People in flats and small houses without air conditioning want a fan that stands on the floor, reaches over a bed or sofa and is put away in autumn. We need a 40 cm class pedestal fan for them. It is a cheap product, sold mostly on price, at 200,000 a year.

It runs indoors for many hours a day, in dust but not in the wet. The user picks one of three speeds or off, lets the head sweep or stand still, tilts it, and sets any height within its range, all without tools. Somebody will hold or twist the head while it sweeps, and nothing may break. The fan is carried in one hand by its head. The blades can be reached for cleaning, but only with a tool.

It ships in parts, and the buyer puts it together with simple hand tools. It plugs into unearthed two-pin European sockets, 230 V 50 Hz, and must satisfy EN 60335-1 and EN 60335-2-80.

The maker is an ordinary household appliance firm. It has or can buy die casting, plating, wire and tube work, plastics moulding, machining, pressing, welding and painting, and has the usual suppliers of electrical parts and fasteners.

| Target | Limit |
|---|---|
| Top of guard, at lowest setting | at most 1,150 mm |
| Top of guard, at highest setting | 1,100 to 1,400 mm |
| Base across, and longest packed piece | at most 750 mm |
| Guard across | 370 to 470 mm |
| Stands on a slope, at full height | 10 degrees |
| Mass with cord | at most 3.5 kg |
| Sweep | at least 70 degrees |
| One sweep out and back, top speed | 8 to 15 s |
| Tilt | at least 15 degrees up, 8 down |
| Gap between guard wires | at most 12 mm |
| Blade to guard | at least 10 mm |
| Input | at most 50 W |

**Design reasoning**

## What tips it, twists it and lifts it

The fan weighs about 34 N. At full height I estimate its centre of mass at 745 mm up and 25 mm off the pole. As that is an estimate, I aim for 15 degrees of slope, not 10.

A push at the head can't load the stand without limit, because the fan falls over first. The most the foot of the pole sees is about 34 N × 305 mm = 10.4 N m, taken as 12. That allows thin tube. The harder cases are a hand that twists the sweeping head, and the whole weight hung from the guard.

## Main choices

| Choice | Taken | Alternative | Why it loses |
|---|---|---|---|
| Base | two crossed box bars, 0.6 kg | disc of 1.5 mm steel | about 0.8 kg just to reach 10 degrees, 1.3 kg for the cross's margin |
| Height lock | collet and nut | pin in a row of holes | sets steps, not any height |
| Sweep drive | geared off the fan motor | second small motor | one more motor, with its own switch and leads |
| Reduction | worm, then spur pair | worm alone | 8 s needs 167 teeth; at module 0.7 that is 117 mm, wider than the 108 mm motor cover |
| Guard | radial wires | concentric hoops | some 13 hoops a side, each of its own size and each butt welded |

## Standing on thin bars

The bars are 610 mm long, 20 wide and 32 high, with a 0.6 mm wall. The line between neighbouring ends lies (305 + 10)/√2 = 223 mm from the pole, so the fan tips at atan((223 − 25)/745) = 15 degrees.

Each bar is notched to half its height, so both lie on the floor. On an uneven floor one bar carries everything: 17 N × 278 mm = 4.7 N m. The notched section has 75 mm³, which gives 63 MPa against 235. A push that tips the fan puts at most the foot's 12 N m on it, or 160 MPa. M5 has a pitch of 0.8 mm, more than the wall, so rivet nuts take the screws of the pole's flange. The sheet edges at open ends could cut a hand or a bare foot, so a PP cap closes each end. Its plug is pressed into the bar and is only 0.08 mm wider than the bore. That is less than tube and moulding scatter, so hot-melt glue holds it. It must be a polyolefin glue, as the usual kind hardly sticks to PP.

## A pole that locks anywhere

A 25 mm inner pole slides 220 mm in a 35 mm outer pole with a 0.6 mm wall. An acetal sleeve in the outer pole's top has six fingers, and the cone inside the height nut closes them. Half a turn frees them. The sleeve's press fit is only 0.08 mm, less than tube and moulding scatter, so two rivets hold it.

Two rings are pinned to the inner pole. The upper one meets the sleeve at full height, so the outer pole can't drop off the inner one when the fan is lifted. The lower one guides the foot. Its 0.2 mm play a side grows over the 631 mm from collet to motor to about 0.8 mm.

## Keeping fingers out of the blades

The wires are widest apart at the rim, at 204 mm radius. A 12 mm gap needs at least 98 wires of 1.2 mm. I take 120, which leaves 9.5 mm and some reserve for wires that a finger spreads. They are 60 equal hairpins a side, so no cut ends lie at the centre.

The impeller is 362 mm across. Its closest point to the guard is the rear inner ring, 17 mm away. Each blade covers less than 100 of its 120 degrees, so the mould opens straight along the axis.

A cross pin drives the hub and a left-hand cap holds it on. The blades turn clockwise seen from the front, so running tightens the cap. The front guard hangs from a top hook, is held by four clips, and is locked at the bottom by a screw that needs a tool.

## One motor for wind and sweep

Worm and wheel give 45 to 1, pinion and gear 55 to 11: 225 shaft turns a cycle, or 10.8 s at 1,250 rpm. A 12.6 mm crank and a 78.6 mm link work against an anchor 20 mm from the swivel axis, which gives 80 degrees.

Two sprung balls join the wheel to the spindle. If the head is held, they ride out of their notches at about 0.13 N m (an estimate). That puts 34 N on the pinion's teeth; whether warm nylon bears it has to be worked out, or the notches made flatter. Pulling the knob up 6 mm lifts them clear of the wheel and stops the sweep. A head twisted by hand ends with the motor's lug on the knuckle's fence at 40.5 degrees, so link and crank don't take that force. Twisted back from an end of its sweep, where link and crank lie in line, it loads both and the clutch can't slip; that has to be tried. But 30 N at the guard's rim would already put about 6 N m on the crank's 8 mm acetal axle, which bears about 3, so the link's anchor must sit on a ring that slips round the knuckle first. Trials must find a grip that carries the sweep, yet lets the fence centre it again after a twist.

## Neck and tilt

The neck is two shells around the switch. A blind socket takes the inner pole, so the buyer fits the neck with one thumb screw and never opens the live compartment.

The knuckle's tongue sits between two cheeks. The head, about 2 kg, pulls with some 1.1 N m when tilted down. Two faces at 18 mm radius with friction 0.3 need about 100 N, which a wing nut gives at 0.1 N m. The ends of a slot stop the tilt at 20 degrees up and 10 down.

## Materials and processes at 200,000 a year

| Pieces | Material | Process and what it asks |
|---|---|---|
| Bars | S235 | punched strip, roll formed, seam welded, powder coated |
| Outer, inner pole | S235 | stock tube, sawn and pierced; powder coat outside, chrome where it slides |
| Flange, guard plates, rim clasps, link | DC01 | stamped; holes wider than the sheet is thick |
| Guard wires, rings, rims, handle and its foot | S235 | formed from coil, resistance welded, powder coated before plastics go on |
| Neck shells | ABS V0 | moulded, 2.2 mm walls, as they enclose the switch |
| Motor covers, cord clamps | PP V0 | moulded |
| Impeller, base cover, nuts, blade cap, bar caps, clips, pole rings | PP | moulded; coarse round threads strip off the core |
| Buttons, badge, pull knob | ABS | moulded |
| Knuckle, gearbox | PA6-GF30 | moulded, with side cores |
| Worm wheel, output gear, crank, gearbox lid, sleeve | acetal | moulded, gates off the running faces |
| Clutch spindle | PA6 | moulded; nylon pinion on acetal gear |
| Clutch spring | spring steel | coiled from 0.4 mm wire |

## Bought parts

These are the 45 W capacitor-run motor with thermal fuse, its capacitor, the four-key interlocked switch, the flat plug on H05VV-F cord, and the clutch balls, insert, rivet nuts, P-clip, fasteners and polyolefin hot-melt glue. The motor is class II. The fan needs no earth only if leads, capacitor and switch are doubly insulated too, which the EN 60335 tests must confirm.

## Order of assembly

1. Set the rivet nuts and glue the caps into the bars. Weld flange to outer pole, press in and rivet the sleeve, then pass the inner pole with its rings up from below.
2. Put gear and crank in the gearbox, screw it to the motor, and add wheel, clutch, lid and capacitor.
3. Join motor, knuckle and link; fit covers and knob.
4. Fit switch and head to the open neck, connect and clamp cord and motor lead, and shut the lid.
5. With a 3 mm hex key, a cross-head screwdriver and a 5 mm spanner, the buyer crosses the bars, screws on the pole, lowers the base cover and adds the height nut. Neck, rear guard, guard nut, impeller, cap and front guard follow.

## Check against the brief

| Target | Result | Verdict |
|---|---|---|
| Lowest (at most 1,150 mm), highest (1,100 to 1,400) | 1,045 and 1,265 mm; about 16 more with the head tilted up | met |
| Base, longest piece (at most 750 mm) | 614 mm over the caps | met |
| Guard across (370 to 470 mm) | 418 mm over closed clips | met |
| 10 degree slope | about 15 degrees, estimated | to be tested |
| Mass | 3.38 kg, about 3.52 with cord and powder coat | missed by 0.02 kg |
| Sweep (at least 70 degrees) | 80 degrees | met |
| Cycle (8 to 15 s) | 10.8 s at rated speed | met |
| Many hours a day, in dust | 333 sweeps an hour flex the motor's lead and wear the drive | life not shown, to be tested |
| Nothing breaks in a twist | about 6 N m on an axle that bears 3 | missed |
| Tilt (at least 15 up, 8 down) | 20 up, 10 down | met |
| Wire gap (at most 12 mm) | 9.5 mm at the rim | met |
| Blade to guard (at least 10 mm) | 17 mm | met |
| Input | 45 W, motor's rating | to be tested |
| EN 60335 | capacitor sits on an acetal lid, which burns | to be tested; may need a V0 plate between them |
| Low price | | not costed; to be done before tooling |

Mass sets the outer pole's wall and the bars' length: with 0.8 mm and 650 mm the fan would weigh 97 g more and miss the limit by 0.12 kg. As drawn, 3.38 kg, about 0.10 of cord and 0.04 of powder coat (0.44 m², 0.06 mm thick, at 1.5 g/cm³) make 3.52. To get under 3.5 kg, the bars need a length of 560 mm (47 g less). That leaves about 0.02 kg, which the slipping anchor must not exceed; as the 3.52 kg is itself approximate, a first fan must be weighed with its cord. The line between the bars' ends then lies (280 + 10)/√2 = 205 mm from the pole, and the fan tips at about 13 degrees, less than I aim for but more than the 10 it needs.

Weak spots, open until first parts settle them:

- **Handle.** It leaves 14 mm for fingertips. Its foot is an arc across twelve hairpins, and each leg crosses it midway over six. At the end of a foot across three, I estimate about 220 MPa in the guard wires, against 235, and a jerk might bend them. Six halve that to 110 MPa if both halves share evenly; a jerk test must show it. If the wires bend, the foot must cross more hairpins; if fingers can't hold on, the bow must stand off further.
- **Thumb screw.** Its insert has only 3 mm of plastic behind it. It grips the pole by friction alone, and if creep loosens it, the stand drops off a lifted fan. The pole needs a hole for its tip, which isn't drawn yet.
- **Base.** The bars stand bare on the floor. If they scratch it, or slide on the 10 degree slope, they need rubber feet, whose mass counts too.
- **Grip.** The collet's hold on the chromed pole after months of creep, the rim clips' hold, the bar caps' glue, the clutch balls' play and the bottom clasp, whose legs must close on the rims, need trying on first parts; whatever slips needs a tighter fit.

The model that follows doesn't have the slipping anchor, the shorter bars or the pole's hole for the thumb screw yet. The anchor's ring, the ring's seat on the knuckle and the grip between them still have to be worked out. All three changes hold up the release.

design.py (build123d, millimetres) builds the pieces and their assembly, and ends with product, the parts list, where each made piece names the folder of its shop programs. Its other words: bodies: what moves as one, the first standing still; joins: how the copies of a body hold; joints: a tree, each at 0 in the pose drawn; stops: copies that meet at the end of a range; loops: pins that close a linkage; couples: gears, screws, belts and cables; followers: pushed along until they touch; springs: their two ends; cables: drawn only; order: each copy with the way it comes from, and how far; show: about six seconds of the product at work; yearly: how many are made in a year; spec: the ratings, loads, sizes and flows of such a product. Part 1 of 2:

FILE: design.py
"""Pedestal fan, 40 cm class: cross base, telescopic pole, four-button neck, tilting and sweeping head, wire guard."""
from functools import cache
from math import acos, atan2, cos, degrees, dist, pi, radians, sin, sqrt, tan

from build123d import *


WALL = 2  # of the mouldings
PILOT, CLEAR = 2.3, 3.2  # holes for the 2.9 tapping screws
DRAFT = 0.55  # the least draft, on core pins and bearings
PITCH, THREAD_FOOT, THREAD_PLAY, FLANK = 3, 1.9, 0.15, 30  # of the moulded threads
CUT = Mode.SUBTRACT
UP = (Align.CENTER, Align.CENTER, Align.MIN)

# Base
BAR_L, BAR_W, BAR_H, BAR_WALL, BAR_R = 610, 20, 32, 0.6, 1.2
NOTCH_W, NOTCH_H = BAR_W + 0.6, BAR_H / 2 + 0.2
FLANGE_D, FLANGE_T, FLANGE_HOLE, BOLT_R = 70, 3, 6, 27
BAR_HOLE, NUT_HEAD = 7.1, 1  # for M5 rivet nuts, on whose heads the flange lies
FLANGE_Z = BAR_H + NUT_HEAD
SKIRT_R, SHOULDER_R, SHOULDER_Z, BEAD_R, BEAD_Z = 42, 38.5, 43, 29, 51

# Pole and height lock; the lock's heights count from the top of the outer pole
POLE_D, POLE_WALL, POLE_TOP = 35, 0.6, 400
POLE_BORE = POLE_D - 2 * POLE_WALL
INNER_D, INNER_WALL, TRAVEL = 25, 0.6, 220
SPIGOT_L, RIVETS, RIVET_HOLE, RIVET_GRIP = 26, (-10, -19), 3.2, 3
STOP_L, STOP_HOLE, STOPS = 16, 2.9, (0, 95)  # the two rings on the inner pole, from its foot
INNER_FOOT = POLE_TOP - SPIGOT_L - TRAVEL - STOP_L - STOPS[1]
LOCK_D, LOCK_DEPTH, LOCK_L, LOCK_LIFT, LOCK_TURNS = 37, 0.9, 10, 1.5, 2.5
NUT_FOOT, NUT_BAND, NUT_TOP, NUT_RIBS = -2, 14, 31, 8
CONE = ((16, 12), (13.5, 29))  # inside the nut
SLEEVE_BORE = [(INNER_D / 2 - 0.02, 26), (INNER_D / 2 - 0.02, 23.5), (12.9, 22), (13.1, LOCK_L - 1), (14, LOCK_L - 3), (14.35, -SPIGOT_L)]

# Switch housing: heights count from its foot
HOUSING_Z, HOUSING_L, SHELL = POLE_TOP + NUT_TOP + LOCK_LIFT, 288, 2.2
SECTIONS = [(18.5, 18), (24, 23.5), (27.5, 27), (29, 28.5), (28.5, 28), (26, 25), (23.5, 23), (22.5, 22), (22, 21.5)]  # half width and depth, at even steps
THUMB_Y, THUMB_L, INSERT_Z, INSERT_D, INSERT_L = 38, 16, 13.5, 6, 6  # the thumb screw that holds the neck on the pole
SOCKET_L, SOCKET_PLAY, BULKHEAD = 62, 0.2, 1.5
SADDLES = (THUMB_Y, SOCKET_L - 5)
INNER_L = HOUSING_Z + SOCKET_L - INNER_FOOT
INNER_HOLES = [(z + STOP_L / 2, 3.1) for z in STOPS]  # for the stop pins
LID_SCREWS = [(-18, THUMB_Y), (18, THUMB_Y), (0, 185), (0, 272)]
BUTTON_W, BUTTON_H, BUTTON_L, BUTTON_PITCH, BUTTON_Z, STROKE = 15, 9.5, 12, 17, 22.5, 5
SWITCH_Y, SWITCH_Z, SWITCH_EARS = 113, 16, 82
KEYS = [SWITCH_Y + (1.5 - k) * BUTTON_PITCH for k in range(4)]
LUGS = [*[(-6, y) for y in KEYS], (7, SWITCH_Y)]  # high, medium, low, live, neutral
KEY_W, KEY_T, KEY_GRIP = 8, 3, 8
CORD_D, LEAD_D, CORD_Y, LEAD_Y, CLAMP_SPAN, CLAMP_T = 6.2, 5, 82, 245, 16, 3.5
CLAMPS = (108, 14.5), (218, 9)  # of the cord and the motor's leads: height and depth in the lid
CLAMP_GAPS = 5, 1.9  # the four leads lie side by side in their sleeve, 2.3 thick
PLUG_W, PLUG_T = 35.3, 13.7

# Tilt and swivel; heights count from the motor shaft
SHAFT_Z, PIVOT, LOCK_R, TILT_UP, TILT_DOWN = 836, -81, 18, 20, 10
PIVOT_Y = SHAFT_Z + PIVOT - HOUSING_Z
TONGUE_W, TONGUE_R, CHEEK_T, CHEEK_R, RIB_T, RIB_L = 18, 23.5, 4.5, 13, 2.2, 45
FORK = TONGUE_W / 2 + CHEEK_T
BOLT_SQUARE = 5.5  # takes the neck of a DIN 603 M5
SWIVEL_D, SWIVEL_SEAT, SWIVEL_END, SWIVEL_GROOVE, DECK, DECK_R = 10, -42, -68, -64, -56, 29
GROOVE_R, GROOVE_W, KEEPER_Y, KEEPER_L = 2.8, 3.6, 4.5, 25  # an M3 screw through the tongue lies across the swivel pin's groove
FENCE_R, FENCE_T, FENCE_TOP, LUG_ARC, LUG_END = 16, 2.5, -43, 40, -51  # the motor's lug meets the ends of the knuckle's fence

# Motor and covers: distances count forward from the swivel pin
SHAFT_D, STATOR, MOTOR_FRONT, MOTOR_REAR, MOTOR_BOSS, SHAFT_END, CROSS_PIN = 8, 66, 14, -42, 16, 143, 99
COVER_SCREWS_R, GEARBOX_SCREWS = 24, [(-18, 14), (-13, -19), (10, -21)]
COVER_R, COVER_FACE, COVER_SEAM, COVER_END, COVER_SLOT, COVER_FLOOR = 54, 33, 23, -113, 27, 2.5
LEAD_CLIP, LEAD_SLANT = 10, 70  # from its screw to the lead, and the lead's slope in it, which aims it past the link
BOSS_D, BOSS_DEPTH, BOSS_L, BOSS_ROOT, BOSS_PLAIN, BOSS_TURNS = 32, 0.8, 16, 2.5, 4.5, 3

# Oscillator: 45 x 55 / 11 = 225 shaft turns for one sweep out and back
MODULE, BACKLASH, WHEEL_TEETH, PINION_TEETH, GEAR_TEETH, SHIFT = 0.7, 0.14, 45, 11, 55, 0.4
WHEEL_X, WHEEL_Y = (SHAFT_D + (WHEEL_TEETH - 2) * MODULE) / 2, 64
WORM_SLOPE = MODULE / (SHAFT_D - 2 * MODULE)  # a lead angle of 6 degrees
GEAR_Y = WHEEL_Y + sqrt((MODULE * (PINION_TEETH + GEAR_TEETH) / 2) ** 2 - WHEEL_X**2)
MESH = degrees(atan2(GEAR_Y - WHEEL_Y, -WHEEL_X))  # from the pinion to the gear
BOX_RIM, BOX_FLOOR, BOX_WELL, BOX_FOOT, BOX_FLANGE, WHEEL_SEAT = 6.2, -12, -14, -27, 3, -4.6
WHEEL_ROOM, GEAR_ROOM, WHEEL_W, WHEEL_CROWN, PINION_L, GEAR_LEVELS = 17.6, 21, 4.5, 0.2, 9, (1, 6.5)
BOX_SCREWS = [(-22, 65), (22, 89), (34.5, 49)]
BARREL_D, BARREL_TOP, STEM_D, STEM_TOP, JOURNAL_D, JOURNAL_END, PULL = 10, 11, 6.5, 30, 5.6, -23.5, 6
GATE_SINK = 0.5  # room for a gate's vestige: a flat along the spindle's barrel, and the axle's end inside the crank
GATE_PAD, GATE_PAD_R, GATE_PAD_TURN = 2.8, 9.2, 45  # under the worm wheel: its gate lies outside the seat
DETENT, DETENT_Z = 0.25, 2.4  # the step in the lid's tower on which the lifted balls rest
BALL_D, BALL_R, BALL_Z, KNOB_TOP, KNOB_R, KNOB_CAP, KNOB_HOLE = 3, 4.5, 4, 66, 10, 4, 12.5
SPRING_D, SPRING_WIRE, SPRING_FREE, SPRING_L = 2.9, 0.4, 10, 2 * (BALL_R - sqrt((BALL_D / 2) ** 2 - 1.1**2))
NOTCH_FLANK, NOTCH_R = 40, 6.2  # the balls leave their notches at about 0.13 N m, greased
AXLE_D, AXLE_FLATS, CRANK_T = 8, 6, 4.5
ANCHOR_R, SWEEP, LINK_Z, LINK_T, LINK_W, LINK_EYE, LINK_PIN = 20, 80, -40.5, 1.5, 8, 11, 6
NEAR, FAR = (sqrt(ANCHOR_R**2 + GEAR_Y**2 + s * 2 * ANCHOR_R * GEAR_Y * sin(radians(SWEEP / 2))) for s in (-1, 1))
CRANK_R, LINK_L = round((FAR - NEAR) / 2, 1), round((FAR + NEAR) / 2, 1)
SWEEP_STOP = SWEEP / 2 + 0.5

# Guards: wire paths are (radius, distance from the joint of the rims)
RIM_Z, RIM_R, RIM_D, WIRE_D, WIRES, WIRE_BEND, WIRE_LEAN = 93, 206, 3.5, 1.2, 120, 22, 11
RINGS, RING_D, HAIRPINS, HAIRPIN_R, SET_DOWN = (138, 173), 2, WIRES // 2, 48, 0.04  # crossing wires sink into each other as they are welded
HANDLE_D, HANDLE_W, HANDLE_TOP, HANDLE_OUT, HANDLE_R, HANDLE_PINS = 3, 76, 180, 10, 150, 12  # its foot crosses so many hairpins
PLATE_D, PLATE_T, PLATE_HOLE_R, PLATE_PEG, PLATE_VENT = 106, 0.8, 36, 4, 8
PLATE_PEGS, PLATE_VENTS = (90, 270), [a for a in range(0, 360, 30) if a % 180 != 90]
FRONT_H, REAR_H, LEAN = 65, RIM_Z - COVER_FACE - PLATE_T - WIRE_D / 2, radians(WIRE_LEAN)
WALL_OF_GUARD = [(RIM_R - ((RIM_D + WIRE_D) / 2 - SET_DOWN) / cos(LEAN) - (h - RIM_D / 2) * tan(LEAN), h) for h in (41, 0.25)]
FRONT_PATH = [(HAIRPIN_R, FRONT_H), (106, FRONT_H), (124, 57), *WALL_OF_GUARD]
REAR_PATH = [(HAIRPIN_R, REAR_H), (60, REAR_H), *WALL_OF_GUARD]
BADGE_D, BADGE_H, BADGE_CROWN = 123, 7, 2.5
CLIP_W, CLIP_T, CLIP_OPEN = 7.5, 1.25, 56  # its tail meets the rear rim at 51 degrees and gives for the rest
CLASP_W, CLASP_T, CLASP_R, CLASP_LEG, CLASP_HOLE, CLASP_SCREW = 7, 0.8, 1.6, 8.5, 2.8, 5.3
CLASP_GAP = 2 * RIM_D + 0.5  # with room for the powder coat

# Impeller: the blade's outline is (radius, degrees behind the leading edge)
HUB_Z, HUB_R, HUB_L, HUB_BOSS = 61, 33, 70, 15
BLADES, BLADE_ARC, BLADE_RISE, BLADE_ROOT, BLADE_TIP = 3, 100, 64, 3.2, 1.3
BLADE = [(31, 10), (60, 9), (82, 8), (106, 4), (130, 1), (150, 2.5), (164, 7), (172, 15), (177, 30), (181, 45), (181, 55), (174, 64), (160, 73), (140, 80), (112, 87), (85, 93), (60, 97), (31, 96)]
CAP_D, CAP_L, CAP_FLOOR, CAP_RELIEF, CAP_NUT_FLATS, CAP_NUT_H, GUARD_NUT_D = 42, 16, 3, 0.5, 13, 6.8, 58

NECK_TURN, SWING, BLADE_TURN, CLIPS = -17, 35, 115, {30: 50, 150: 0, 210: 0, 330: 50}
ANCHOR = (-ANCHOR_R * cos(radians(SWING)), ANCHOR_R * sin(radians(SWING)))
REACH = dist(ANCHOR, (0, GEAR_Y))
CRANK_TURN = degrees(atan2(ANCHOR[1] - GEAR_Y, ANCHOR[0]) + acos((REACH**2 + CRANK_R**2 - LINK_L**2) / (2 * REACH * CRANK_R)))


def polar(r, angle):
    return r * cos(radians(angle)), r * sin(radians(angle))


def turned(*profile):
    """A solid of revolution about Z through corners (r, z) or (r, z, fillet radius)."""
    with BuildPart() as body:
        with BuildSketch(Plane.XZ) as section:
            Polygon(*[p[:2] for p in profile], align=None)
            for r, z, radius in (p for p in profile if len(p) == 3):
                fillet(section.vertices().sort_by_distance((r, z, 0))[0], radius)
        revolve(axis=Axis.Z)
    return body.part


def post(d, z0, z1, draft=0.0):
    """A round post or hole, d across at z0, which narrows toward z1 by its draft."""
    return turned((0, z0), (d / 2, z0), (d / 2 - abs(z1 - z0) * tan(radians(draft)), z1), (0, z1))


def ridge(d, depth, start, turns, nut=False):
    """A moulded right-hand round thread, d across its crest, that begins above the height start; or that of its nut, which bears on it from below."""
    slope = tan(radians(FLANK))
    foot, way = (d / 2 + THREAD_PLAY, -1) if nut else (d / 2 - depth, 1)
    z = start + 0.4 * PITCH - nut * (THREAD_FOOT - (depth + THREAD_PLAY) * slope + 0.01)
    a, b, c, e = ((foot + way * h, 0, z + s * (THREAD_FOOT / 2 - h * slope)) for h, s in ((depth - 0.2, 1), (-0.3, 1), (-0.3, -1), (depth - 0.2, -1)))
    section = Wire([*Wire.make_polygon([a, b, c, e], close=False).edges(), Edge.make_three_point_arc(e, (foot + way * depth, 0, z), a)])
    return Solid.sweep(Face(section), Wire([Edge.make_helix(PITCH, turns * PITCH, foot, (0, 0, z))]), is_frenet=True)


def teeth(count, shift=0.0, turn=0.0, thinner=0.0):
    """The outline of an involute spur gear, 20 degrees, with a tooth at the angle turn."""
    pitch, pressure = MODULE * count / 2, radians(20)
    base, root, tip = pitch * cos(pressure), pitch - (1.25 - shift) * MODULE, pitch + (1 + shift) * MODULE
    thick = MODULE * (pi / 2 + 2 * shift * tan(pressure)) - BACKLASH / 2 - thinner

    def half(r):
        a = acos(min(base / r, 1))
        return degrees(thick / 2 / pitch + tan(pressure) - pressure - tan(a) + a)

    edges = []
    for a in (turn + 360 * k / count for k in range(count)):
        up, down = ([polar(r, a + side * half(r)) for r in (root, (root + tip) / 2, tip)] for side in (-1, 1))
        edges += [Edge.make_three_point_arc(*up), Edge.make_line(up[2], down[2]), Edge.make_three_point_arc(*down[::-1]), Edge.make_line(down[0], polar(root, a + 360 / count - half(root)))]
    return Face(Wire(edges))


# ---------------------------------------------------------------- stand
def make_bar(upper):
    """The upper bar is notched from below and the lower one from above, so that they nest."""
    with BuildPart() as bar:
        with BuildSketch(Plane.YZ), Locations((0, BAR_H / 2)):
            RectangleRounded(BAR_W, BAR_H, BAR_R)
            RectangleRounded(BAR_W - 2 * BAR_WALL, BAR_H - 2 * BAR_WALL, BAR_R - BAR_WALL, mode=CUT)
        extrude(amount=BAR_L / 2, both=True)
        with Locations((0, 0, 0 if upper else BAR_H)):
            Box(NOTCH_W, 2 * BAR_W, 2 * NOTCH_H, mode=CUT)
        with GridLocations(2 * BOLT_R, 0, 2, 1):
            add(post(BAR_HOLE, BAR_H / 2, BAR_H), mode=CUT)
    return bar.part


def make_bar_cap():
    """About the bar's end, x outward: a plate over the sheet's edges and a hollow plug, which is pressed into the bar and glued."""
    w, h = (size - 2 * BAR_WALL for size in (BAR_W, BAR_H))  # the bar's bore
    with BuildPart() as cap:
        for x, less in ((0, 0), (WALL, 0.8)):
            with BuildSketch(Plane.YZ.offset(x)), Locations((0, BAR_H / 2)):
                RectangleRounded(BAR_W - 2 * less, BAR_H - 2 * less, BAR_R - less)
        loft()
        with BuildSketch(Plane.YZ), Locations((0, BAR_H / 2)):
            RectangleRounded(w + 0.08, h + 0.08, BAR_R - BAR_WALL + 0.04)
        extrude(amount=-8, taper=0.6)
        with BuildSketch(Plane.YZ.offset(-8)), Locations((0, BAR_H / 2)):
            RectangleRounded(w - 3.2, h - 3.2, 1)
        extrude(amount=8, taper=0.6, mode=CUT)
    return cap.part


def make_flange():
    with BuildPart() as flange:
        Cylinder(FLANGE_D / 2, FLANGE_T, align=UP)
        Hole(POLE_D / 2 + 0.1)
        with PolarLocations(BOLT_R, 4):
            Hole(FLANGE_HOLE / 2)
    return flange.part


def rivet_holes():
    """At the back of pole and sleeve, about the pole's top."""
    return [Pos(0, 0, z) * Rot(-90, 0, 0) * post(RIVET_HOLE, 0, POLE_D) for z in RIVETS]


def make_outer_pole():
    with BuildPart() as pole:
        Cylinder(POLE_D / 2, POLE_TOP - FLANGE_Z, align=UP)
        Hole(POLE_BORE / 2)
        with Locations((0, 0, POLE_TOP - FLANGE_Z)):
            add(rivet_holes(), mode=CUT)
    return pole.part


def make_inner_pole():
    with BuildPart() as pole:
        Cylinder(INNER_D / 2, INNER_L, align=UP)
        Hole(INNER_D / 2 - INNER_WALL)
        with BuildSketch(Plane.XZ):
            for z, d in INNER_HOLES:
                with Locations((0, z)):
                    Circle(d / 2)
        extrude(amount=INNER_D, both=True, mode=CUT)
    return pole.part


def make_pole_stop():
    """The lower ring guides the inner pole's foot in the outer pole, the upper one meets the sleeve at full height."""
    with BuildPart() as stop:
        add(post(POLE_BORE - 0.4, 0, STOP_L, DRAFT))
        add(post(INNER_D + 0.45, 0, STOP_L, DRAFT), mode=CUT)
        with BuildSketch(Plane.XZ), Locations((0, STOP_L / 2)):
            Circle(STOP_HOLE / 2)
        extrude(amount=POLE_D, both=True, mode=CUT)
    return stop.part


def cover_slots():
    """The openings of the base cover for the four legs."""
    with BuildPart() as slots:
        for plane in (Plane.XZ, Plane.YZ):
            with BuildSketch(plane):
                Trapezoid(BAR_W + 2, BAR_H, 89, align=(Align.CENTER, Align.MIN))
            extrude(amount=SKIRT_R + 2, both=True)
    return slots.part


def base_cover_room(inset=WALL):
    """What lies inset under the base cover's skirt, shoulder and bead."""
    return turned((0, 0.5), (SKIRT_R - inset, 0.5), (SHOULDER_R - 0.9 * inset, SHOULDER_Z - inset, 6 - inset), (BEAD_R - inset, SHOULDER_Z + 1 - inset, 0.5 + inset / 2),
                  (BEAD_R - 0.5 - inset, BEAD_Z - inset, 5 - inset), (0, BEAD_Z - inset))


def make_base_cover():
    with BuildPart() as cover:
        add(base_cover_room(0))
        add([base_cover_room(), cover_slots()], mode=CUT)
        Hole(POLE_D / 2 + 2)
    return cover.part


def make_collet_sleeve():
    """A spigot that is pressed into the outer pole and riveted, a thread, and six fingers that the nut's cone closes on the inner pole."""
    (r0, z0), (r1, z1) = CONE
    cone = [(r0 + (r1 - r0) * (z - z0) / (z1 - z0), z) for z in (22, 26)]
    spigot, root = POLE_BORE / 2 + 0.04, LOCK_D / 2 - LOCK_DEPTH
    with BuildPart() as sleeve:
        add(turned((spigot - 0.5, -SPIGOT_L), (spigot, 1.5 - SPIGOT_L), (spigot, 0), (root, 0), (root, LOCK_L), (15, LOCK_L), *cone, *SLEEVE_BORE))
        add(ridge(LOCK_D, LOCK_DEPTH, 0, LOCK_TURNS))
        with BuildSketch(Plane.XY.offset(27)), PolarLocations(14, 6):
            Rectangle(8, 2.2)
        extrude(amount=LOCK_L + 1 - 27, taper=1, mode=CUT)
        with BuildSketch(Plane.XY.offset(-SPIGOT_L)):  # a flat for the rivets' heads
            Rectangle(6.5, POLE_D / 2 - RIVET_GRIP + 0.11, align=(Align.CENTER, Align.MIN))
        extrude(amount=SPIGOT_L + RIVETS[0] + 4, taper=DRAFT, mode=CUT)
        add(rivet_holes(), mode=CUT)
    return sleeve.part


def make_height_nut():
    bore = LOCK_D / 2 + THREAD_PLAY
    with BuildPart() as nut:
        add(turned((bore + 0.1, NUT_FOOT), (21, NUT_FOOT), (20.7, NUT_BAND, 1), (18.3, NUT_BAND), (16, NUT_TOP, 0.8), (13, NUT_TOP), (13, CONE[1][1]), CONE[1], CONE[0], (bore - 0.06, CONE[0][1] - 0.5)))
        add(ridge(LOCK_D, LOCK_DEPTH, 0, LOCK_TURNS + 0.5, nut=True))
        with BuildSketch(Plane.XY.offset(NUT_FOOT)), PolarLocations(20.8, NUT_RIBS, 15):
            RectangleRounded(3, 8, 1)
        extrude(amount=NUT_BAND - NUT_FOOT - 1, taper=0.7)
    return nut.part


# ---------------------------------------------------------------- neck: x across, y up, z out of the seam
@cache
def housing_body(inset=0.0):
    """Half of the neck, or the room that lies inset inside it; its ends lean for draft."""
    wires, last = [], len(SECTIONS) - 1
    for k, (w, d) in enumerate(SECTIONS):
        w, d, end = w - inset, d - inset, (k == 0) - (k == last)
        poles = [(w, 0), (0.98 * w, 0.9 * d), (0.6 * w, 1.15 * d), (-0.6 * w, 1.15 * d), (-0.98 * w, 0.9 * d), (-w, 0)]
        poles = [(x, HOUSING_L * k / last + end * (inset + z * tan(radians(1))), z) for x, z in poles]
        wires.append(Wire([Edge.make_bezier(*poles), Edge.make_line(poles[-1], poles[0])]))
    return Solid.make_loft(wires)

def half_shell(inside, side):
    """The front (side 1) or back half of the neck, with the given bosses inside. Saddles and a bulkhead make a blind socket for the inner pole, which lies in the front saddles."""
    with BuildPart() as room:
        add(housing_body(SHELL))
        with BuildSketch():
            with Locations([(0, y) for y in SADDLES]):
                Rectangle(70, 1.3)
            with Locations((0, SOCKET_L + BULKHEAD / 2 + INNER_D / 2 * tan(radians(0.6)))):
                Rectangle(70, BULKHEAD)
        extrude(amount=30, taper=-0.6, mode=CUT)
        add(inside, mode=CUT)
    with BuildPart() as shell:
        add(housing_body())
        add(room.part, mode=CUT)
        with BuildSketch(Plane.XZ), Locations((0, -side * SOCKET_PLAY / 2)):
            Circle((INNER_D + SOCKET_PLAY) / 2)
        extrude(amount=2 - SOCKET_L, mode=CUT)
    return shell.part

def make_switch_housing():
    ears = [(0, SWITCH_Y + s * SWITCH_EARS / 2) for s in (-1, 1)]
    with BuildPart() as inside:
        with Locations(LID_SCREWS):
            add(post(6, 0, 30, -0.6))
        with Locations(ears):
            add(post(6, SWITCH_Z, 30, -1))
        with BuildSketch(), Locations((0, HOUSING_L - RIB_L / 2)), GridLocations(TONGUE_W + CHEEK_T, 0, 2, 1):  # ribs under the cheeks
            Rectangle(RIB_T, RIB_L)
        extrude(amount=24, taper=-0.6)
    with BuildPart() as heel:  # the ribs go on behind the seam, to carry the cheeks' whole depth
        for z, length, thickness in ((0, RIB_L, RIB_T), (-CHEEK_R, RIB_L / 2, RIB_T - 0.3)):
            with BuildSketch(Plane.XY.offset(z)), Locations((0, HOUSING_L - length / 2)):
                Rectangle(thickness, length)
        loft()
    with BuildPart() as fork:
        with BuildSketch(), Locations((0, PIVOT_Y)), GridLocations(TONGUE_W + CHEEK_T, 0, 2, 1):
            Rectangle(CHEEK_T, 80)
        extrude(amount=22, both=True, taper=0.55)
        with BuildSketch(Plane.YZ) as side:
            Polygon((HOUSING_L - 1, 0), (HOUSING_L - 0.8, -CHEEK_R), (PIVOT_Y + CHEEK_R, -CHEEK_R), (PIVOT_Y + CHEEK_R, CHEEK_R), (HOUSING_L - 1, 17), align=None)
            fillet(side.vertices().group_by(Axis.X)[-1], CHEEK_R - 0.2)
        extrude(amount=FORK + 1, both=True, mode=Mode.INTERSECT)
    with BuildPart() as housing:
        add([half_shell(inside.part, 1), fork.part])
        with GridLocations(TONGUE_W + CHEEK_T, 0, 2, 1):
            add(heel.part)
        for (x, y), depth in zip(LID_SCREWS, (12.5, 12.5, 22, 19)):
            add(post(PILOT, 0, depth, DRAFT).moved(Pos(x, y)), mode=CUT)
        with Locations(ears):
            add(post(PILOT, SWITCH_Z, SWITCH_Z + 9, DRAFT), mode=CUT)
        with BuildSketch(Plane.XY.offset(SWITCH_Z)), Locations([(0, y) for y in KEYS]):
            Ellipse(BUTTON_W / 2 + 0.3, BUTTON_H / 2 + 0.3)
        extrude(amount=20, mode=CUT)
        add(fork_pins(FORK + 1), mode=CUT)
    return housing.part


def fork_pins(reach):
    """The holes through the cheeks: the pivot, and the lock bolt with its square neck."""
    with BuildPart() as pins:
        with BuildSketch(Plane.YZ), Locations((PIVOT_Y, 0), (PIVOT_Y - LOCK_R, 0)):
            Circle(2.6)
        extrude(amount=reach, both=True)
        with BuildSketch(Plane.YZ), Locations((PIVOT_Y - LOCK_R, 0)):
            Rectangle(BOLT_SQUARE, BOLT_SQUARE)
        extrude(amount=-reach)
    return pins.part


def cheek_slots():
    """The openings in the lid's top for the cheeks."""
    with BuildPart() as slots:
        with BuildSketch(), Locations((0, HOUSING_L)), GridLocations(TONGUE_W + CHEEK_T, 0, 2, 1):
            Rectangle(CHEEK_T + 0.5, 2 * SHELL + 2)
        extrude(amount=CHEEK_R + 0.3, taper=0.6)
    return slots.part


def make_housing_lid():
    """The back of the neck."""
    bosses = [(s * CLAMP_SPAN / 2, y, z) for y, z in CLAMPS for s in (-1, 1)]
    with BuildPart() as inside:
        with Locations(LID_SCREWS):
            add(post(9.2, 0, 30, -0.6))
        with Locations(bosses):
            add(post(6, 0, 16, -1))
        with Locations((0, THUMB_Y)):
            add(post(2 * INSERT_D, INSERT_Z, 30, -1))
        for (y, z), gap in zip(CLAMPS, CLAMP_GAPS):  # the cables are pinched on these ribs
            with BuildSketch(Plane.XY.offset(z + gap)), Locations((0, y)):
                Rectangle(CLAMP_SPAN, 1.3)
            extrude(amount=14, taper=-0.6)
    with BuildPart() as lid:
        add(half_shell(inside.part, -1))
        with Locations((0, THUMB_Y)):  # the M5 insert goes in from inside, so that the screw draws it deeper
            add([post(INSERT_D, 0, INSERT_Z + INSERT_L + 1), post(5.3, INSERT_Z, 30)], mode=CUT)
        with Locations(LID_SCREWS):
            add([post(6.2, WALL, 30, -0.6), post(CLEAR, 0, WALL)], mode=CUT)
        with Locations(bosses):
            add(post(PILOT, 0, 10.5, DRAFT), mode=CUT)
        with BuildSketch(Plane.XY.offset(15)):  # oval, so that the cables pass aslant and bend gently
            for y, d in ((CORD_Y, CORD_D), (LEAD_Y, LEAD_D)):
                with Locations((0, y)):
                    SlotOverall(d + 4, d + 1.5, rotation=90)
        extrude(amount=15, mode=CUT)
        add(cheek_slots(), mode=CUT)
    return lid.part


def make_cord_clamp():
    with BuildPart() as clamp:
        with BuildSketch():
            SlotCenterToCenter(CLAMP_SPAN, 8)
        extrude(amount=CLAMP_T, taper=1)
        with GridLocations(CLAMP_SPAN, 0, 2, 1):
            add(post(CLEAR + 0.1, 0, CLAMP_T, DRAFT), mode=CUT)
    return clamp.part


def make_button():
    with BuildPart() as button:
        for z, less in ((0, 0), (BUTTON_L, 0.25)):
            with BuildSketch(Plane.XY.offset(z)):
                Ellipse(BUTTON_W / 2 - less, BUTTON_H / 2 - less)
        loft()
        fillet(button.edges().group_by(Axis.Z)[-1], 2)
        with BuildSketch():  # this flange keeps it in the housing
            Ellipse(BUTTON_W / 2 + 1.2, BUTTON_H / 2 + 1.2)
        extrude(amount=1.2)
        with BuildSketch():  # grips the key
            Rectangle(KEY_W + 0.1, KEY_T + 0.1)
        extrude(amount=KEY_GRIP + 1, taper=0.55, mode=CUT)
    return button.part


def lock_slot(width):
    """The arc in the tongue that the lock bolt runs in; its ends stop the tilt."""
    return SlotArc(Edge.make_circle(LOCK_R, start_angle=270 - TILT_DOWN, end_angle=270 + TILT_UP), width, mode=Mode.PRIVATE)


def make_knuckle():
    """The tilting piece between fork and motor, about its pivot."""
    deck, link, keeper = DECK - PIVOT, LINK_Z - PIVOT, SWIVEL_GROOVE - PIVOT
    with BuildSketch() as outline:
        Circle(TONGUE_R)
        Rectangle(2 * TONGUE_R, deck - 1, align=(Align.CENTER, Align.MIN))
    with BuildSketch() as pockets:
        Circle(TONGUE_R - 2.8)
        Rectangle(2 * TONGUE_R - 5.6, deck - 1, align=(Align.CENTER, Align.MIN))
        Circle(5.5, mode=CUT)
        add(lock_slot(10.4), mode=CUT)
    with BuildPart() as fence:  # open to the front; its ends stop the sweep
        inner = FENCE_R - FENCE_T
        add(turned((inner - 0.15, deck), (FENCE_R + 0.15, deck), (FENCE_R, FENCE_TOP - PIVOT), (inner, FENCE_TOP - PIVOT)))
        with BuildSketch(Plane.XY.offset(LUG_END - PIVOT)) as gap:
            Polygon((0, 0), *[polar(3 * FENCE_R, 270 + s * (SWEEP_STOP + LUG_ARC / 2)) for s in (-1, 1)], align=None)
        extrude(gap.sketch, 10, dir=(0, 0, 1), taper=-DRAFT, mode=CUT)
        extrude(gap.sketch, 10, dir=(0, 0, -1), taper=DRAFT, mode=CUT)
    with BuildPart() as knuckle:
        extrude(Plane.YZ * outline.sketch, TONGUE_W / 2, both=True, taper=0.7)
        for side in (-1, 1):
            extrude(Plane.YZ.offset(side * TONGUE_W / 2) * pockets.sketch, TONGUE_W / 2 - 1.5, dir=(-side, 0, 0), taper=0.7, mode=CUT)
        add([turned((0, deck), (DECK_R, deck), (DECK_R, deck - 2.5), (0, deck - 4)), fence.part])
        add([post(SWIVEL_D + 5.6, deck, SWIVEL_SEAT - PIVOT, 1), post(SWIVEL_D + 5.6, deck, SWIVEL_END - PIVOT - 3.5)])
        with Locations((-ANCHOR_R, 0)):
            add([post(9, deck, link, 1), post(LINK_PIN, link, link + LINK_T + 0.3)])
            add(post(PILOT, link + LINK_T + 0.3, deck - 1, DRAFT), mode=CUT)
        with BuildSketch(Plane.YZ):  # the keeper screw's boss, which hangs from the deck
            SlotCenterPoint((KEEPER_Y, keeper + 2), (KEEPER_Y, keeper), 7.5)
        extrude(amount=TONGUE_W / 2, both=True, taper=0.7)
        add(post(SWIVEL_D + 0.2, SWIVEL_SEAT - PIVOT, SWIVEL_END - PIVOT - 1), mode=CUT)
        with BuildSketch(Plane.YZ):
            Circle(2.6)
            add(lock_slot(5.2))
            with Locations((KEEPER_Y, keeper)):
                Circle(CLEAR / 2)
        extrude(amount=TONGUE_W / 2, both=True, taper=-DRAFT, mode=CUT)
    return knuckle.part


# ---------------------------------------------------------------- oscillator: x across, y back, z up from the shaft
def box_plan(grow, z=0.0):
    """The room in the gearbox, seen from above, grown all round."""
    with BuildSketch(Plane.XY.offset(z)) as plan:
        with Locations((WHEEL_X, WHEEL_Y)):
            Circle(WHEEL_ROOM + grow)
        with Locations((0, GEAR_Y)):
            Circle(GEAR_ROOM + grow)
        with Locations((0, BOX_FLANGE - MOTOR_REAR - grow)):
            Rectangle(22 + 2 * grow, 20, align=(Align.CENTER, Align.MIN))
    return plan.sketch


def box_flange(z):
    """The thickness of the gearbox's flange, which has draft both ways from the rim."""
    return BOX_FLANGE - abs(z - BOX_RIM) * tan(radians(0.6))


def make_gearbox():
    face = -MOTOR_REAR
    with BuildPart() as box:
        loft([box_plan(WALL, BOX_RIM), box_plan(WALL - 0.3, BOX_FLOOR - WALL)], ruled=True)
        for z in (-27, BOX_RIM, 20):  # the flange on the motor
            with BuildSketch(Plane.XY.offset(z)), Locations((0, face)):
                Rectangle(40 + 2 * box_flange(z), 2 * box_flange(z))
        loft(ruled=True)
        with Locations(BOX_SCREWS):
            add(post(6.6, BOX_RIM, -7.5, 1))
        with Locations(Rot(-90, 0, 0)):  # takes the rear cover's screw
            add(post(6.6, GEAR_Y + GEAR_ROOM, -COVER_END - WALL, 1))
        loft([box_plan(0, BOX_RIM), box_plan(-0.3, BOX_FLOOR)], ruled=True, mode=CUT)
        with Locations((WHEEL_X, WHEEL_Y)):  # the wheel's seat, and the spindle's well and bearing
            add([post(15, BOX_FLOOR - 1, WHEEL_SEAT, 1), post(15, BOX_FLOOR - 1, BOX_WELL - WALL, 1), post(10, BOX_WELL, JOURNAL_END, 1)])
            add([post(BARREL_D + 0.8, WHEEL_SEAT, BOX_WELL, 1), post(JOURNAL_D + 0.2, BOX_WELL, JOURNAL_END, -DRAFT)], mode=CUT)
        with Locations((0, GEAR_Y)):
            add(post(AXLE_D + 4.6, BOX_FLOOR, BOX_FOOT, 1))
            add([post(2 * GEAR_ROOM - 1.4, BOX_FLOOR, WHEEL_SEAT, -1), post(AXLE_D + 0.2, BOX_FLOOR, BOX_FOOT, DRAFT)], mode=CUT)
        with Locations(BOX_SCREWS):
            add(post(PILOT, BOX_RIM, -5.8, DRAFT), mode=CUT)
        with Locations(Rot(-90, 0, 0)):
            add([post(90, 0, face), post(MOTOR_BOSS + 0.2, face, face + BOX_FLANGE + 1), post(PILOT, -COVER_END - WALL, GEAR_Y + GEAR_ROOM + 1, DRAFT)], mode=CUT)
        with BuildSketch(Plane.XZ.offset(-face)), Locations(GEARBOX_SCREWS):
            Circle(2.25)
        extrude(amount=-BOX_FLANGE, mode=CUT)
    return box.part


def make_gearbox_lid():
    """Its tower guides the spindle and stops the lift. The lifted balls are squeezed through a bead, which strips off the core, and spring out above it."""
    ceiling, bore = BARREL_TOP + PULL - BOX_RIM, BARREL_D / 2 + 0.1
    with BuildPart() as lid:
        with BuildSketch():
            add(box_plan(WALL))
            with Locations(BOX_SCREWS):
                Circle(3.6)
                Circle(CLEAR / 2, mode=CUT)
            Rectangle(60, 2 * (BOX_FLANGE - MOTOR_REAR + 0.2), mode=CUT)
        extrude(amount=WALL)
        with Locations((WHEEL_X, WHEEL_Y)):
            add(post(2 * (bore + WALL) + 0.6, 0, ceiling + WALL, 1))
            add(turned((0, 0), (bore + 1.2, 0), (bore, 2), (bore, DETENT_Z), (bore + DETENT, DETENT_Z + 0.4), (bore + DETENT, DETENT_Z + 2), (bore, ceiling),
                       (STEM_D / 2 + 0.15, ceiling), (STEM_D / 2 + 0.15, ceiling + WALL), (0, ceiling + WALL)), mode=CUT)
    return lid.part


def make_worm_wheel():
    apex = BALL_R + (BALL_D / 2 - 0.03) / sin(radians(NOTCH_FLANK))
    flank = [(r, (apex - r) * tan(radians(NOTCH_FLANK))) for r in (4, NOTCH_R)]
    with BuildSketch() as notches, PolarLocations(0, 4):  # for the balls
        Polygon(*[(r, -w) for r, w in flank], *flank[::-1], align=None)
    twist = degrees(WHEEL_W * WORM_SLOPE / (MODULE * WHEEL_TEETH))
    with BuildPart() as wheel:  # its teeth lean as the worm's thread does, and are crowned
        loft([teeth(WHEEL_TEETH, turn=180 + s * twist, thinner=abs(s) * WHEEL_CROWN).moved(Pos(0, 0, s * WHEEL_W / 2)) for s in (-1, 0, 1)])
        with Locations(Pos(0, 0, 1), Pos(0, 0, -1) * Rot(180, 0, 0)):
            Cylinder(12.5, WHEEL_W, align=UP, mode=CUT)
        add([post(16, 0, BOX_RIM - 0.2, 1), post(16, 0, WHEEL_SEAT, 1)])
        with BuildSketch():
            SlotCenterPoint(polar(8, GATE_PAD_TURN), polar(GATE_PAD_R, GATE_PAD_TURN), GATE_PAD)
        extrude(amount=WHEEL_SEAT, taper=1)
        for end in (BOX_RIM, WHEEL_SEAT):
            add(post(BARREL_D + 0.2, 0, end, -DRAFT), mode=CUT)
            extrude(notches.sketch, end, taper=-DRAFT, mode=CUT)
    return wheel.part


def make_clutch_spindle():
    with BuildPart() as spindle:
        extrude(teeth(PINION_TEETH, SHIFT, MESH).moved(Pos(0, 0, BOX_WELL)), PINION_L)
        add([post(JOURNAL_D, BOX_WELL, JOURNAL_END), post(BARREL_D, BOX_WELL + PINION_L, BARREL_TOP), post(STEM_D, BARREL_TOP, STEM_TOP)])
        Hole(PILOT / 2)
        with Locations(Pos(0, 0, BALL_Z) * Rot(0, 90, 0)):
            Cylinder(BALL_D / 2 + 0.1, 2 * BARREL_D, mode=CUT)
        with Locations((0, BARREL_D / 2, BOX_WELL + PINION_L)):
            Box(BARREL_D, 2 * GATE_SINK, STEM_TOP, align=UP, mode=CUT)
    return spindle.part


def make_clutch_spring():
    with BuildPart() as spring:
        Cylinder(SPRING_D / 2, SPRING_L, align=UP)
        Hole(SPRING_D / 2 - SPRING_WIRE)
    return spring.part


def make_pull_knob():
    top, socket = KNOB_TOP - STEM_TOP, STEM_D / 2 + 0.05
    return turned((socket + 0.08, -6), (5.1, -6), (5.6, top - KNOB_CAP, 1), (KNOB_R, top - KNOB_CAP), (KNOB_R - 0.2, top - 0.5, 2), (3.5, top), (3.1, WALL), (CLEAR / 2, WALL), (CLEAR / 2, 0), (socket, 0))


def make_output_gear():
    shoulder, (underside, top) = BOX_FOOT - 0.3 - BOX_FLOOR, GEAR_LEVELS
    with BuildPart() as gear:
        extrude(teeth(GEAR_TEETH, -SHIFT, MESH + 180 + 180 / GEAR_TEETH - CRANK_TURN).moved(Pos(0, 0, underside)), top - underside)
        add(post(31, top, underside + WALL), mode=CUT)
        add([post(12, 0, underside), post(AXLE_D, 0, shoulder + GATE_SINK - CRANK_T, DRAFT)])
        with Locations((0, 0, shoulder - CRANK_T / 2)), GridLocations(0, AXLE_FLATS + 2, 1, 2):
            Box(AXLE_D, 2, CRANK_T, mode=CUT)
        add([post(4.4, underside + WALL, -7, 1), post(PILOT + 0.2, -7, shoulder - CRANK_T, DRAFT)], mode=CUT)
    return gear.part


def make_crank():
    link = LINK_Z + LINK_T + 0.3 - (BOX_FOOT - 0.3)
    with BuildPart() as crank:
        with BuildSketch():
            Circle(7)
            SlotCenterPoint((CRANK_R / 2, 0), (CRANK_R, 0), 10)
        extrude(amount=-CRANK_T, taper=1)
        with BuildSketch():
            Circle(AXLE_D / 2 - 0.12)
            Rectangle(2 * AXLE_D, AXLE_FLATS + 0.06, mode=Mode.INTERSECT)
        extrude(amount=-CRANK_T, mode=CUT)
        with Locations((CRANK_R, 0)):
            add([post(9, -CRANK_T, link, 1), post(LINK_PIN, link, link - LINK_T - 0.3)])
            add(post(PILOT, link - LINK_T - 0.3, 0, DRAFT), mode=CUT)
    return crank.part


def link_outline():
    with BuildSketch() as outline:
        Rectangle(LINK_L, LINK_W)
        with GridLocations(LINK_L, 0, 2, 1):
            Circle(LINK_EYE / 2)
        fillet([v for v in outline.vertices() if abs(abs(v.Y) - LINK_W / 2) < 0.01], 4)
    return outline.sketch


def make_link():
    with BuildPart() as link:
        extrude(link_outline(), LINK_T)
        with GridLocations(LINK_L, 0, 2, 1):
            Hole(LINK_PIN / 2 + 0.1)
    return link.part


# ---------------------------------------------------------------- head: x across, y up, z forward along the shaft
def make_front_cover():
    """About its front face, on which the rear guard lies."""
    seam, foot, lip, root = COVER_SEAM - COVER_FACE, MOTOR_FRONT - COVER_FACE, COVER_R - WALL - 0.2, BOSS_D / 2 - BOSS_DEPTH
    with BuildPart() as cover:
        add(turned((12.9, -WALL), (12.7, BOSS_L), (root, BOSS_L), (root, BOSS_ROOT), (BOSS_D / 2 + 0.05, BOSS_ROOT), (BOSS_D / 2 + 0.1, 0),
                   (COVER_R - 0.3, 0, 4), (COVER_R, seam), (lip, seam), (lip - 0.1, seam - 3), (lip - 1.4, seam - 3), (lip - 1.6, -WALL, 2)))
        add(ridge(BOSS_D, BOSS_DEPTH, BOSS_PLAIN, BOSS_TURNS))
        with PolarLocations(COVER_SCREWS_R, 4, 45):  # wells for screws with wide washers
            add(post(17, -1, foot, 1))
            add([post(13.2, 0, foot + COVER_FLOOR, 1), post(4.5, foot, 0)], mode=CUT)
        with Locations([polar(PLATE_HOLE_R, a) for a in PLATE_PEGS]):
            add(post(PLATE_PEG - 0.5, 0, BOSS_ROOT, 2))
        with Locations([polar(PLATE_HOLE_R, a) for a in PLATE_VENTS]):
            Hole(PLATE_VENT / 2)
    return cover.part


def rear_cover_body(inset=0.0):
    r, length = COVER_R - inset, COVER_SEAM - COVER_END
    return turned((0, inset), (r - length * tan(radians(1.5)), inset, 14 - inset), (r, length), (0, length))


def rear_cover_slot():
    """The opening underneath for the knuckle and the motor's lead."""
    mouth, end = COVER_SEAM - COVER_END + 1, -40 - COVER_END
    with BuildPart() as slot:
        with BuildSketch(Plane.XZ.offset(20)) as outline:
            Polygon((1 - COVER_SLOT, end), (COVER_SLOT - 1, end), (COVER_SLOT + 0.5, mouth), (-COVER_SLOT - 0.5, mouth), align=None)
            fillet(outline.vertices().group_by(Axis.Y)[0], 24)
        extrude(amount=40)
    return slot.part


def make_rear_cover():
    """About its closed end."""
    with BuildPart() as cover:
        add(rear_cover_body())
        add([rear_cover_body(WALL), rear_cover_slot()], mode=CUT)
        with BuildSketch():
            Circle(CLEAR / 2)
            with PolarLocations(23, 18):
                SlotOverall(22, 2.5)
        extrude(amount=WALL, mode=CUT)
        with Locations(Pos(WHEEL_X, 0, -WHEEL_Y - COVER_END) * Rot(-90, 0, 0)):
            add(post(KNOB_HOLE, 0, COVER_R), mode=CUT)
    return cover.part


def winged_nut(boss, flange, height):
    """The body of a hand nut, without its hole."""
    with BuildPart() as nut:
        add([post(flange, 0, 2.5), post(boss, 0, height, 1)])
        with BuildSketch(), PolarLocations((boss + flange) / 4 - 1.5, 6):
            SlotOverall((flange - boss) / 2 + 2, 2.4)
        extrude(amount=height - 2, taper=1)
    return nut.part


def make_guard_nut():
    with BuildPart() as nut:
        add(winged_nut(BOSS_D + 6, GUARD_NUT_D, BOSS_L - 1))
        add(post(BOSS_D + 2 * THREAD_PLAY + 0.3, 0, BOSS_L - 1, 0.7), mode=CUT)
        add(ridge(BOSS_D, BOSS_DEPTH, BOSS_PLAIN - PLATE_T, BOSS_TURNS, nut=True))
    return nut.part


def make_cap_nut():
    """M8 left hand, moulded into the blade cap."""
    return hex_nut(SHAFT_D, CAP_NUT_FLATS, CAP_NUT_H)


def make_blade_cap():
    with BuildPart() as cap:
        add(winged_nut(18.5, CAP_D, CAP_L))
        with BuildSketch(Plane.XY.offset(CAP_FLOOR)):
            RegularPolygon(CAP_NUT_FLATS / 2, 6, major_radius=False)
        extrude(amount=CAP_NUT_H, mode=CUT)
        add([post(SHAFT_D + 0.5, 0, CAP_FLOOR), post(12, CAP_FLOOR + CAP_NUT_H, CAP_L, -1)], mode=CUT)
        add(post(HUB_BOSS + 3, 0, CAP_RELIEF, 10), mode=CUT)  # clears the impeller's gates
    return cap.part

def blade_sweep(section):
    """Sweeps section(z), drawn in a plane through the axis, up the blade's cambered helix."""
    wires = []
    for t in (-0.02 + 0.13 * k for k in range(9)):
        z = 3.5 + BLADE_RISE * (0.7 * t + 0.3 * t * t)
        wires.append(Wire.make_polygon([(*polar(r, t * BLADE_ARC), h) for r, h in section(z)]))
    return Solid.make_loft(wires)


def under_blade(r0, r1, floor):
    return blade_sweep(lambda z: [(r0, floor), (r1, floor), (r1, z), (r0, z)])

def make_impeller():
    with BuildPart() as blade:
        with BuildSketch():
            with BuildLine():
                edge = Spline([polar(*p) for p in BLADE])
                RadiusArc(edge @ 1, edge @ 0, BLADE[0][0])
            make_face()
        extrude(amount=HUB_L)
        add(blade_sweep(lambda z: [(25, z - BLADE_ROOT / 2), (190, z - BLADE_TIP / 2), (190, z + BLADE_TIP / 2), (25, z + BLADE_ROOT / 2)]), mode=Mode.INTERSECT)
    with BuildPart() as pad:  # behind each blade the hub's draft runs the other way
        add(post(2 * HUB_R + 0.2, 0, HUB_L, -0.55))
        add(under_blade(HUB_R - 1.5, HUB_R + 5, -5), mode=Mode.INTERSECT)
    pin = CROSS_PIN - HUB_Z
    with BuildPart() as impeller:
        add(turned((HUB_R, 0), (HUB_R - 0.7, HUB_L, 1), (0, HUB_L), (0, pin - 2), (HUB_BOSS / 2, pin - 2), (HUB_BOSS / 2 + 0.4, HUB_L - 3),
                   (HUB_R - WALL - 0.7, HUB_L - 3), (HUB_R - WALL, 0)))
        with BuildSketch(Plane.XY.offset(pin + 6)), PolarLocations(18, 6, 30):
            Rectangle(26, 1.2)
        extrude(amount=HUB_L - pin - 7, taper=-0.5)
        with PolarLocations(0, BLADES):
            add([blade.part, pad.part])
        Hole((SHAFT_D + 0.1) / 2)
        with PolarLocations(2.8, BLADES, 30):  # flutes, which leave three straight lands on the shaft
            add(post(4.8, pin - 2, HUB_L, 0.6), mode=CUT)
        Box(20, 3.1, 2 * (pin + 1.5), mode=CUT)  # takes the shaft's cross pin
    return impeller.part


def along(path, d):
    """Round wire along a path."""
    with BuildPart() as wire:
        with BuildSketch(Plane(path @ 0, z_dir=path % 0)):
            Circle(d / 2)
        sweep(path=path)
    return wire.part


def hairpin(path):
    """Two neighbouring radial wires and the U that joins them on the centre plate."""
    with BuildLine() as line:
        leg = FilletPolyline([(r, 0, h) for r, h in path], radius=WIRE_BEND, mode=Mode.PRIVATE)
        legs = [Rot(0, 0, s * 180 / WIRES) * leg for s in (-1, 1)]
        add(legs)
        TangentArc(legs[0] @ 0, legs[1] @ 0, tangent=-(legs[0] % 0))
    return line.wire()


def make_guard_wire(path):
    return along(hairpin(path), WIRE_D)


def crossing(path, r, d=RING_D, side=-1):
    """The height of a wire, d thick, that crosses the radial wires at that radius, inside (side -1) or outside them."""
    (r0, h0), (r1, h1) = path[-3:-1]
    slope = atan2(h1 - h0, r1 - r0)
    return h0 + tan(slope) * (r - r0) + side * ((WIRE_D + d) / 2 - SET_DOWN) / cos(slope)


def make_ring(r):
    with BuildPart() as ring:
        Torus(r, RING_D / 2)  # butt welded
    return ring.part


def make_handle_foot():
    """An arc across the rear wires, which carries both legs of the handle."""
    reach = 180 * HANDLE_PINS / HAIRPINS
    return along(Wire([Edge.make_circle(HANDLE_R, start_angle=90 - reach, end_angle=90 + reach)]), HANDLE_D)


def handle_path():
    """A bow that stands off the back of the guard, on two legs that each cross the middle of one half of the foot."""
    h = crossing(REAR_PATH, HANDLE_R, HANDLE_D, 1)
    toe, heel = (Vector(*polar(HANDLE_R + length, 90 - 90 * HANDLE_PINS / HAIRPINS), h + HANDLE_D - SET_DOWN) for length in (-5, 7))
    half = [toe, heel, Vector(HANDLE_W / 2, HANDLE_TOP - 4, h + HANDLE_OUT)]
    corners = [*half, Vector(0, HANDLE_TOP + 1, h + HANDLE_OUT), *[Vector(-p.X, p.Y, p.Z) for p in half[::-1]]]
    return FilletPolyline(corners, radius=[6, 8, 170, 8, 6], mode=Mode.PRIVATE).wire()


def make_handle():
    return along(handle_path(), HANDLE_D)


def make_rim():
    with BuildPart() as rim:
        Torus(RIM_R, RIM_D / 2)  # butt welded
    return rim.part


def plate_holes():
    return [((0, 0), BOSS_D + 1), *[(polar(PLATE_HOLE_R, a), PLATE_PEG) for a in PLATE_PEGS], *[(polar(PLATE_HOLE_R, a), PLATE_VENT) for a in PLATE_VENTS]]


def make_guard_plate():
    with BuildPart() as plate:
        Cylinder(PLATE_D / 2, PLATE_T, align=UP)
        for centre, d in plate_holes():
            with Locations(centre):
                Hole(d / 2)
    return plate.part


def badge_body(inset=0.0):
    r, h = BADGE_D / 2 - inset, BADGE_H - inset
    with BuildPart() as body:
        with BuildSketch(Plane.XZ) as section:
            with BuildLine():
                Polyline((0, h + BADGE_CROWN), (0, 0), (r, 0), (r - 0.4, h))
                TangentArc((0, h + BADGE_CROWN), (r - 0.4, h), tangent=(1, 0))
            make_face()
            fillet(section.vertices().sort_by_distance((r, h, 0))[0], 4.5 - inset)
        revolve(axis=Axis.Z)
    return body.part


def make_badge():
    with BuildPart() as badge:
        add(badge_body())
        add(badge_body(WALL), mode=CUT)
        with Locations([polar(PLATE_HOLE_R, a) for a in PLATE_PEGS]):
            add(post(6, -WIRE_D, BADGE_H + 0.5, -1))
            add(post(PILOT, -WIRE_D, BADGE_H + 0.3, DRAFT), mode=CUT)
    return badge.part


def make_rim_clip():
    """About the front rim, x outward and y forward: an eye, a hook that snaps behind the rear rim, and a finger tab."""
    eye = RIM_D / 2 + 0.1
    with BuildPart() as clip:
        with BuildSketch():
            SlotCenterPoint((0, -RIM_D / 2), (0, 0), 2 * (eye + CLIP_T))
            with Locations(Pos(2.2, -9.5) * Rot(0, 0, 95)):
                SlotOverall(10, CLIP_T)
            Circle(eye, mode=CUT)
            with Locations((0, -RIM_D)):
                Circle(RIM_D / 2 - 0.1, mode=CUT)  # springs on the rear rim
            Polygon((0, 0), polar(6, 189), (-4, -RIM_D - 4), (0, -RIM_D), (1.1, -RIM_D + 1), (1.1, -1), align=None, mode=CUT)
        extrude(amount=CLIP_W / 2, both=True, taper=0.6)
    return clip.part


def make_rim_clasp():
    """A U over both rims: welded on at the top as the hook, closed by a screw at the bottom."""
    with BuildPart() as clasp:
        for inset, mode in ((0, Mode.ADD), (CLASP_T, CUT)):
            with BuildSketch(Plane.XZ) as section, Locations((0, inset)):
                Rectangle(CLASP_GAP + 2 * (CLASP_T - inset), CLASP_LEG + CLASP_T, align=(Align.CENTER, Align.MIN))
                fillet(section.vertices().group_by(Axis.Y)[0], CLASP_R + CLASP_T - inset)
            extrude(amount=CLASP_W / 2, both=True, mode=mode)
        with Locations(Pos(0, 0, CLASP_T + CLASP_SCREW) * Rot(0, 90, 0)):
            Cylinder(CLASP_HOLE / 2, 20, mode=CUT)
    return clasp.part


# ---------------------------------------------------------------- bought parts
def make_motor():
    """End shields, stator, swivel pin, and the stop lug that is cast on the front shield."""
    r, pin, upper, lower = STATOR / 2, SWIVEL_D / 2, SWIVEL_GROOVE + GROOVE_W / 2, SWIVEL_GROOVE - GROOVE_W / 2
    with BuildPart() as lug:
        with BuildSketch(Plane.XZ.rotated((0, 0, 270 - LUG_ARC / 2))):
            Polygon((pin, -28), (MOTOR_FRONT, -28), (FENCE_R, -34), (FENCE_R, LUG_END), (8.5, LUG_END), (8.5, SWIVEL_SEAT + 0.5), (pin, SWIVEL_SEAT + 0.5), align=None)
        revolve(axis=Axis.Z, revolution_arc=LUG_ARC)
    with BuildPart() as motor:
        add(turned((0, MOTOR_FRONT + 4), (9, MOTOR_FRONT + 4), (9, MOTOR_FRONT), (r - 1, MOTOR_FRONT, 3), (r - 0.2, -15), (r - 1, MOTOR_REAR, 3), (MOTOR_BOSS / 2, MOTOR_REAR), (MOTOR_BOSS / 2, MOTOR_REAR - 3), (0, MOTOR_REAR - 3)))
        with BuildSketch(Plane.XY.offset(-8)):
            RectangleRounded(STATOR, STATOR, 10)
        extrude(amount=-14)
        with Locations(Rot(-90, 0, 0)):
            add(turned((0, -30), (7, -30), (7, SWIVEL_SEAT), (pin, SWIVEL_SEAT), (pin, upper), (GROOVE_R, upper), (GROOVE_R, lower), (pin, lower), (pin, SWIVEL_END), (0, SWIVEL_END)))
            add(lug.part)
        add([post(SHAFT_D + 0.03, -60, 30), post(40.6, -23.2, -6.8)], mode=CUT)
        with PolarLocations(COVER_SCREWS_R, 4, 45):
            add(post(4, MOTOR_FRONT, MOTOR_FRONT - 10), mode=CUT)
        with Locations(GEARBOX_SCREWS):
            add(post(4, MOTOR_REAR, MOTOR_REAR + 10), mode=CUT)
    return motor.part


def make_rotor():
    """Rotor and 8 mm shaft, with the cross pin, the M8 left-hand nose and the worm."""
    lead, tip = pi * MODULE, SHAFT_D / 2
    gap = [(r, lead / 4 + BACKLASH / 2 + (r - tip + MODULE) * tan(radians(20))) for r in (tip - 2.25 * MODULE, tip + 0.2)]
    groove = Solid.sweep(Face(Wire.make_polygon([(r, 0, w) for r, w in gap] + [(r, 0, -w) for r, w in gap[::-1]])), Wire([Edge.make_helix(lead, lead, tip)]), is_frenet=True)
    with BuildPart() as rotor:
        add([post(SHAFT_D, -WHEEL_Y - 3.5 * lead, SHAFT_END), post(40, -23, -7)])
        for k in range(-4, 4):
            add(groove.moved(Pos(0, 0, -WHEEL_Y + k * lead) * Rot(0, 0, -BLADE_TURN)), mode=CUT)
        with Locations(Pos(0, 0, CROSS_PIN) * Rot(0, 90, 0)):
            Cylinder(1.5, HUB_BOSS + 3)
    return rotor.part


def make_capacitor():
    with BuildPart() as capacitor:
        with Locations((15, 12)):
            Box(22, 36, 12, align=UP)
        fillet(capacitor.edges().filter_by(Axis.Y), 1)
        with BuildSketch():
            SlotCenterPoint((2.5, 0), (5, 0), 8)
            Circle(CLEAR / 2, mode=CUT)
        extrude(amount=1.5)
    return capacitor.part
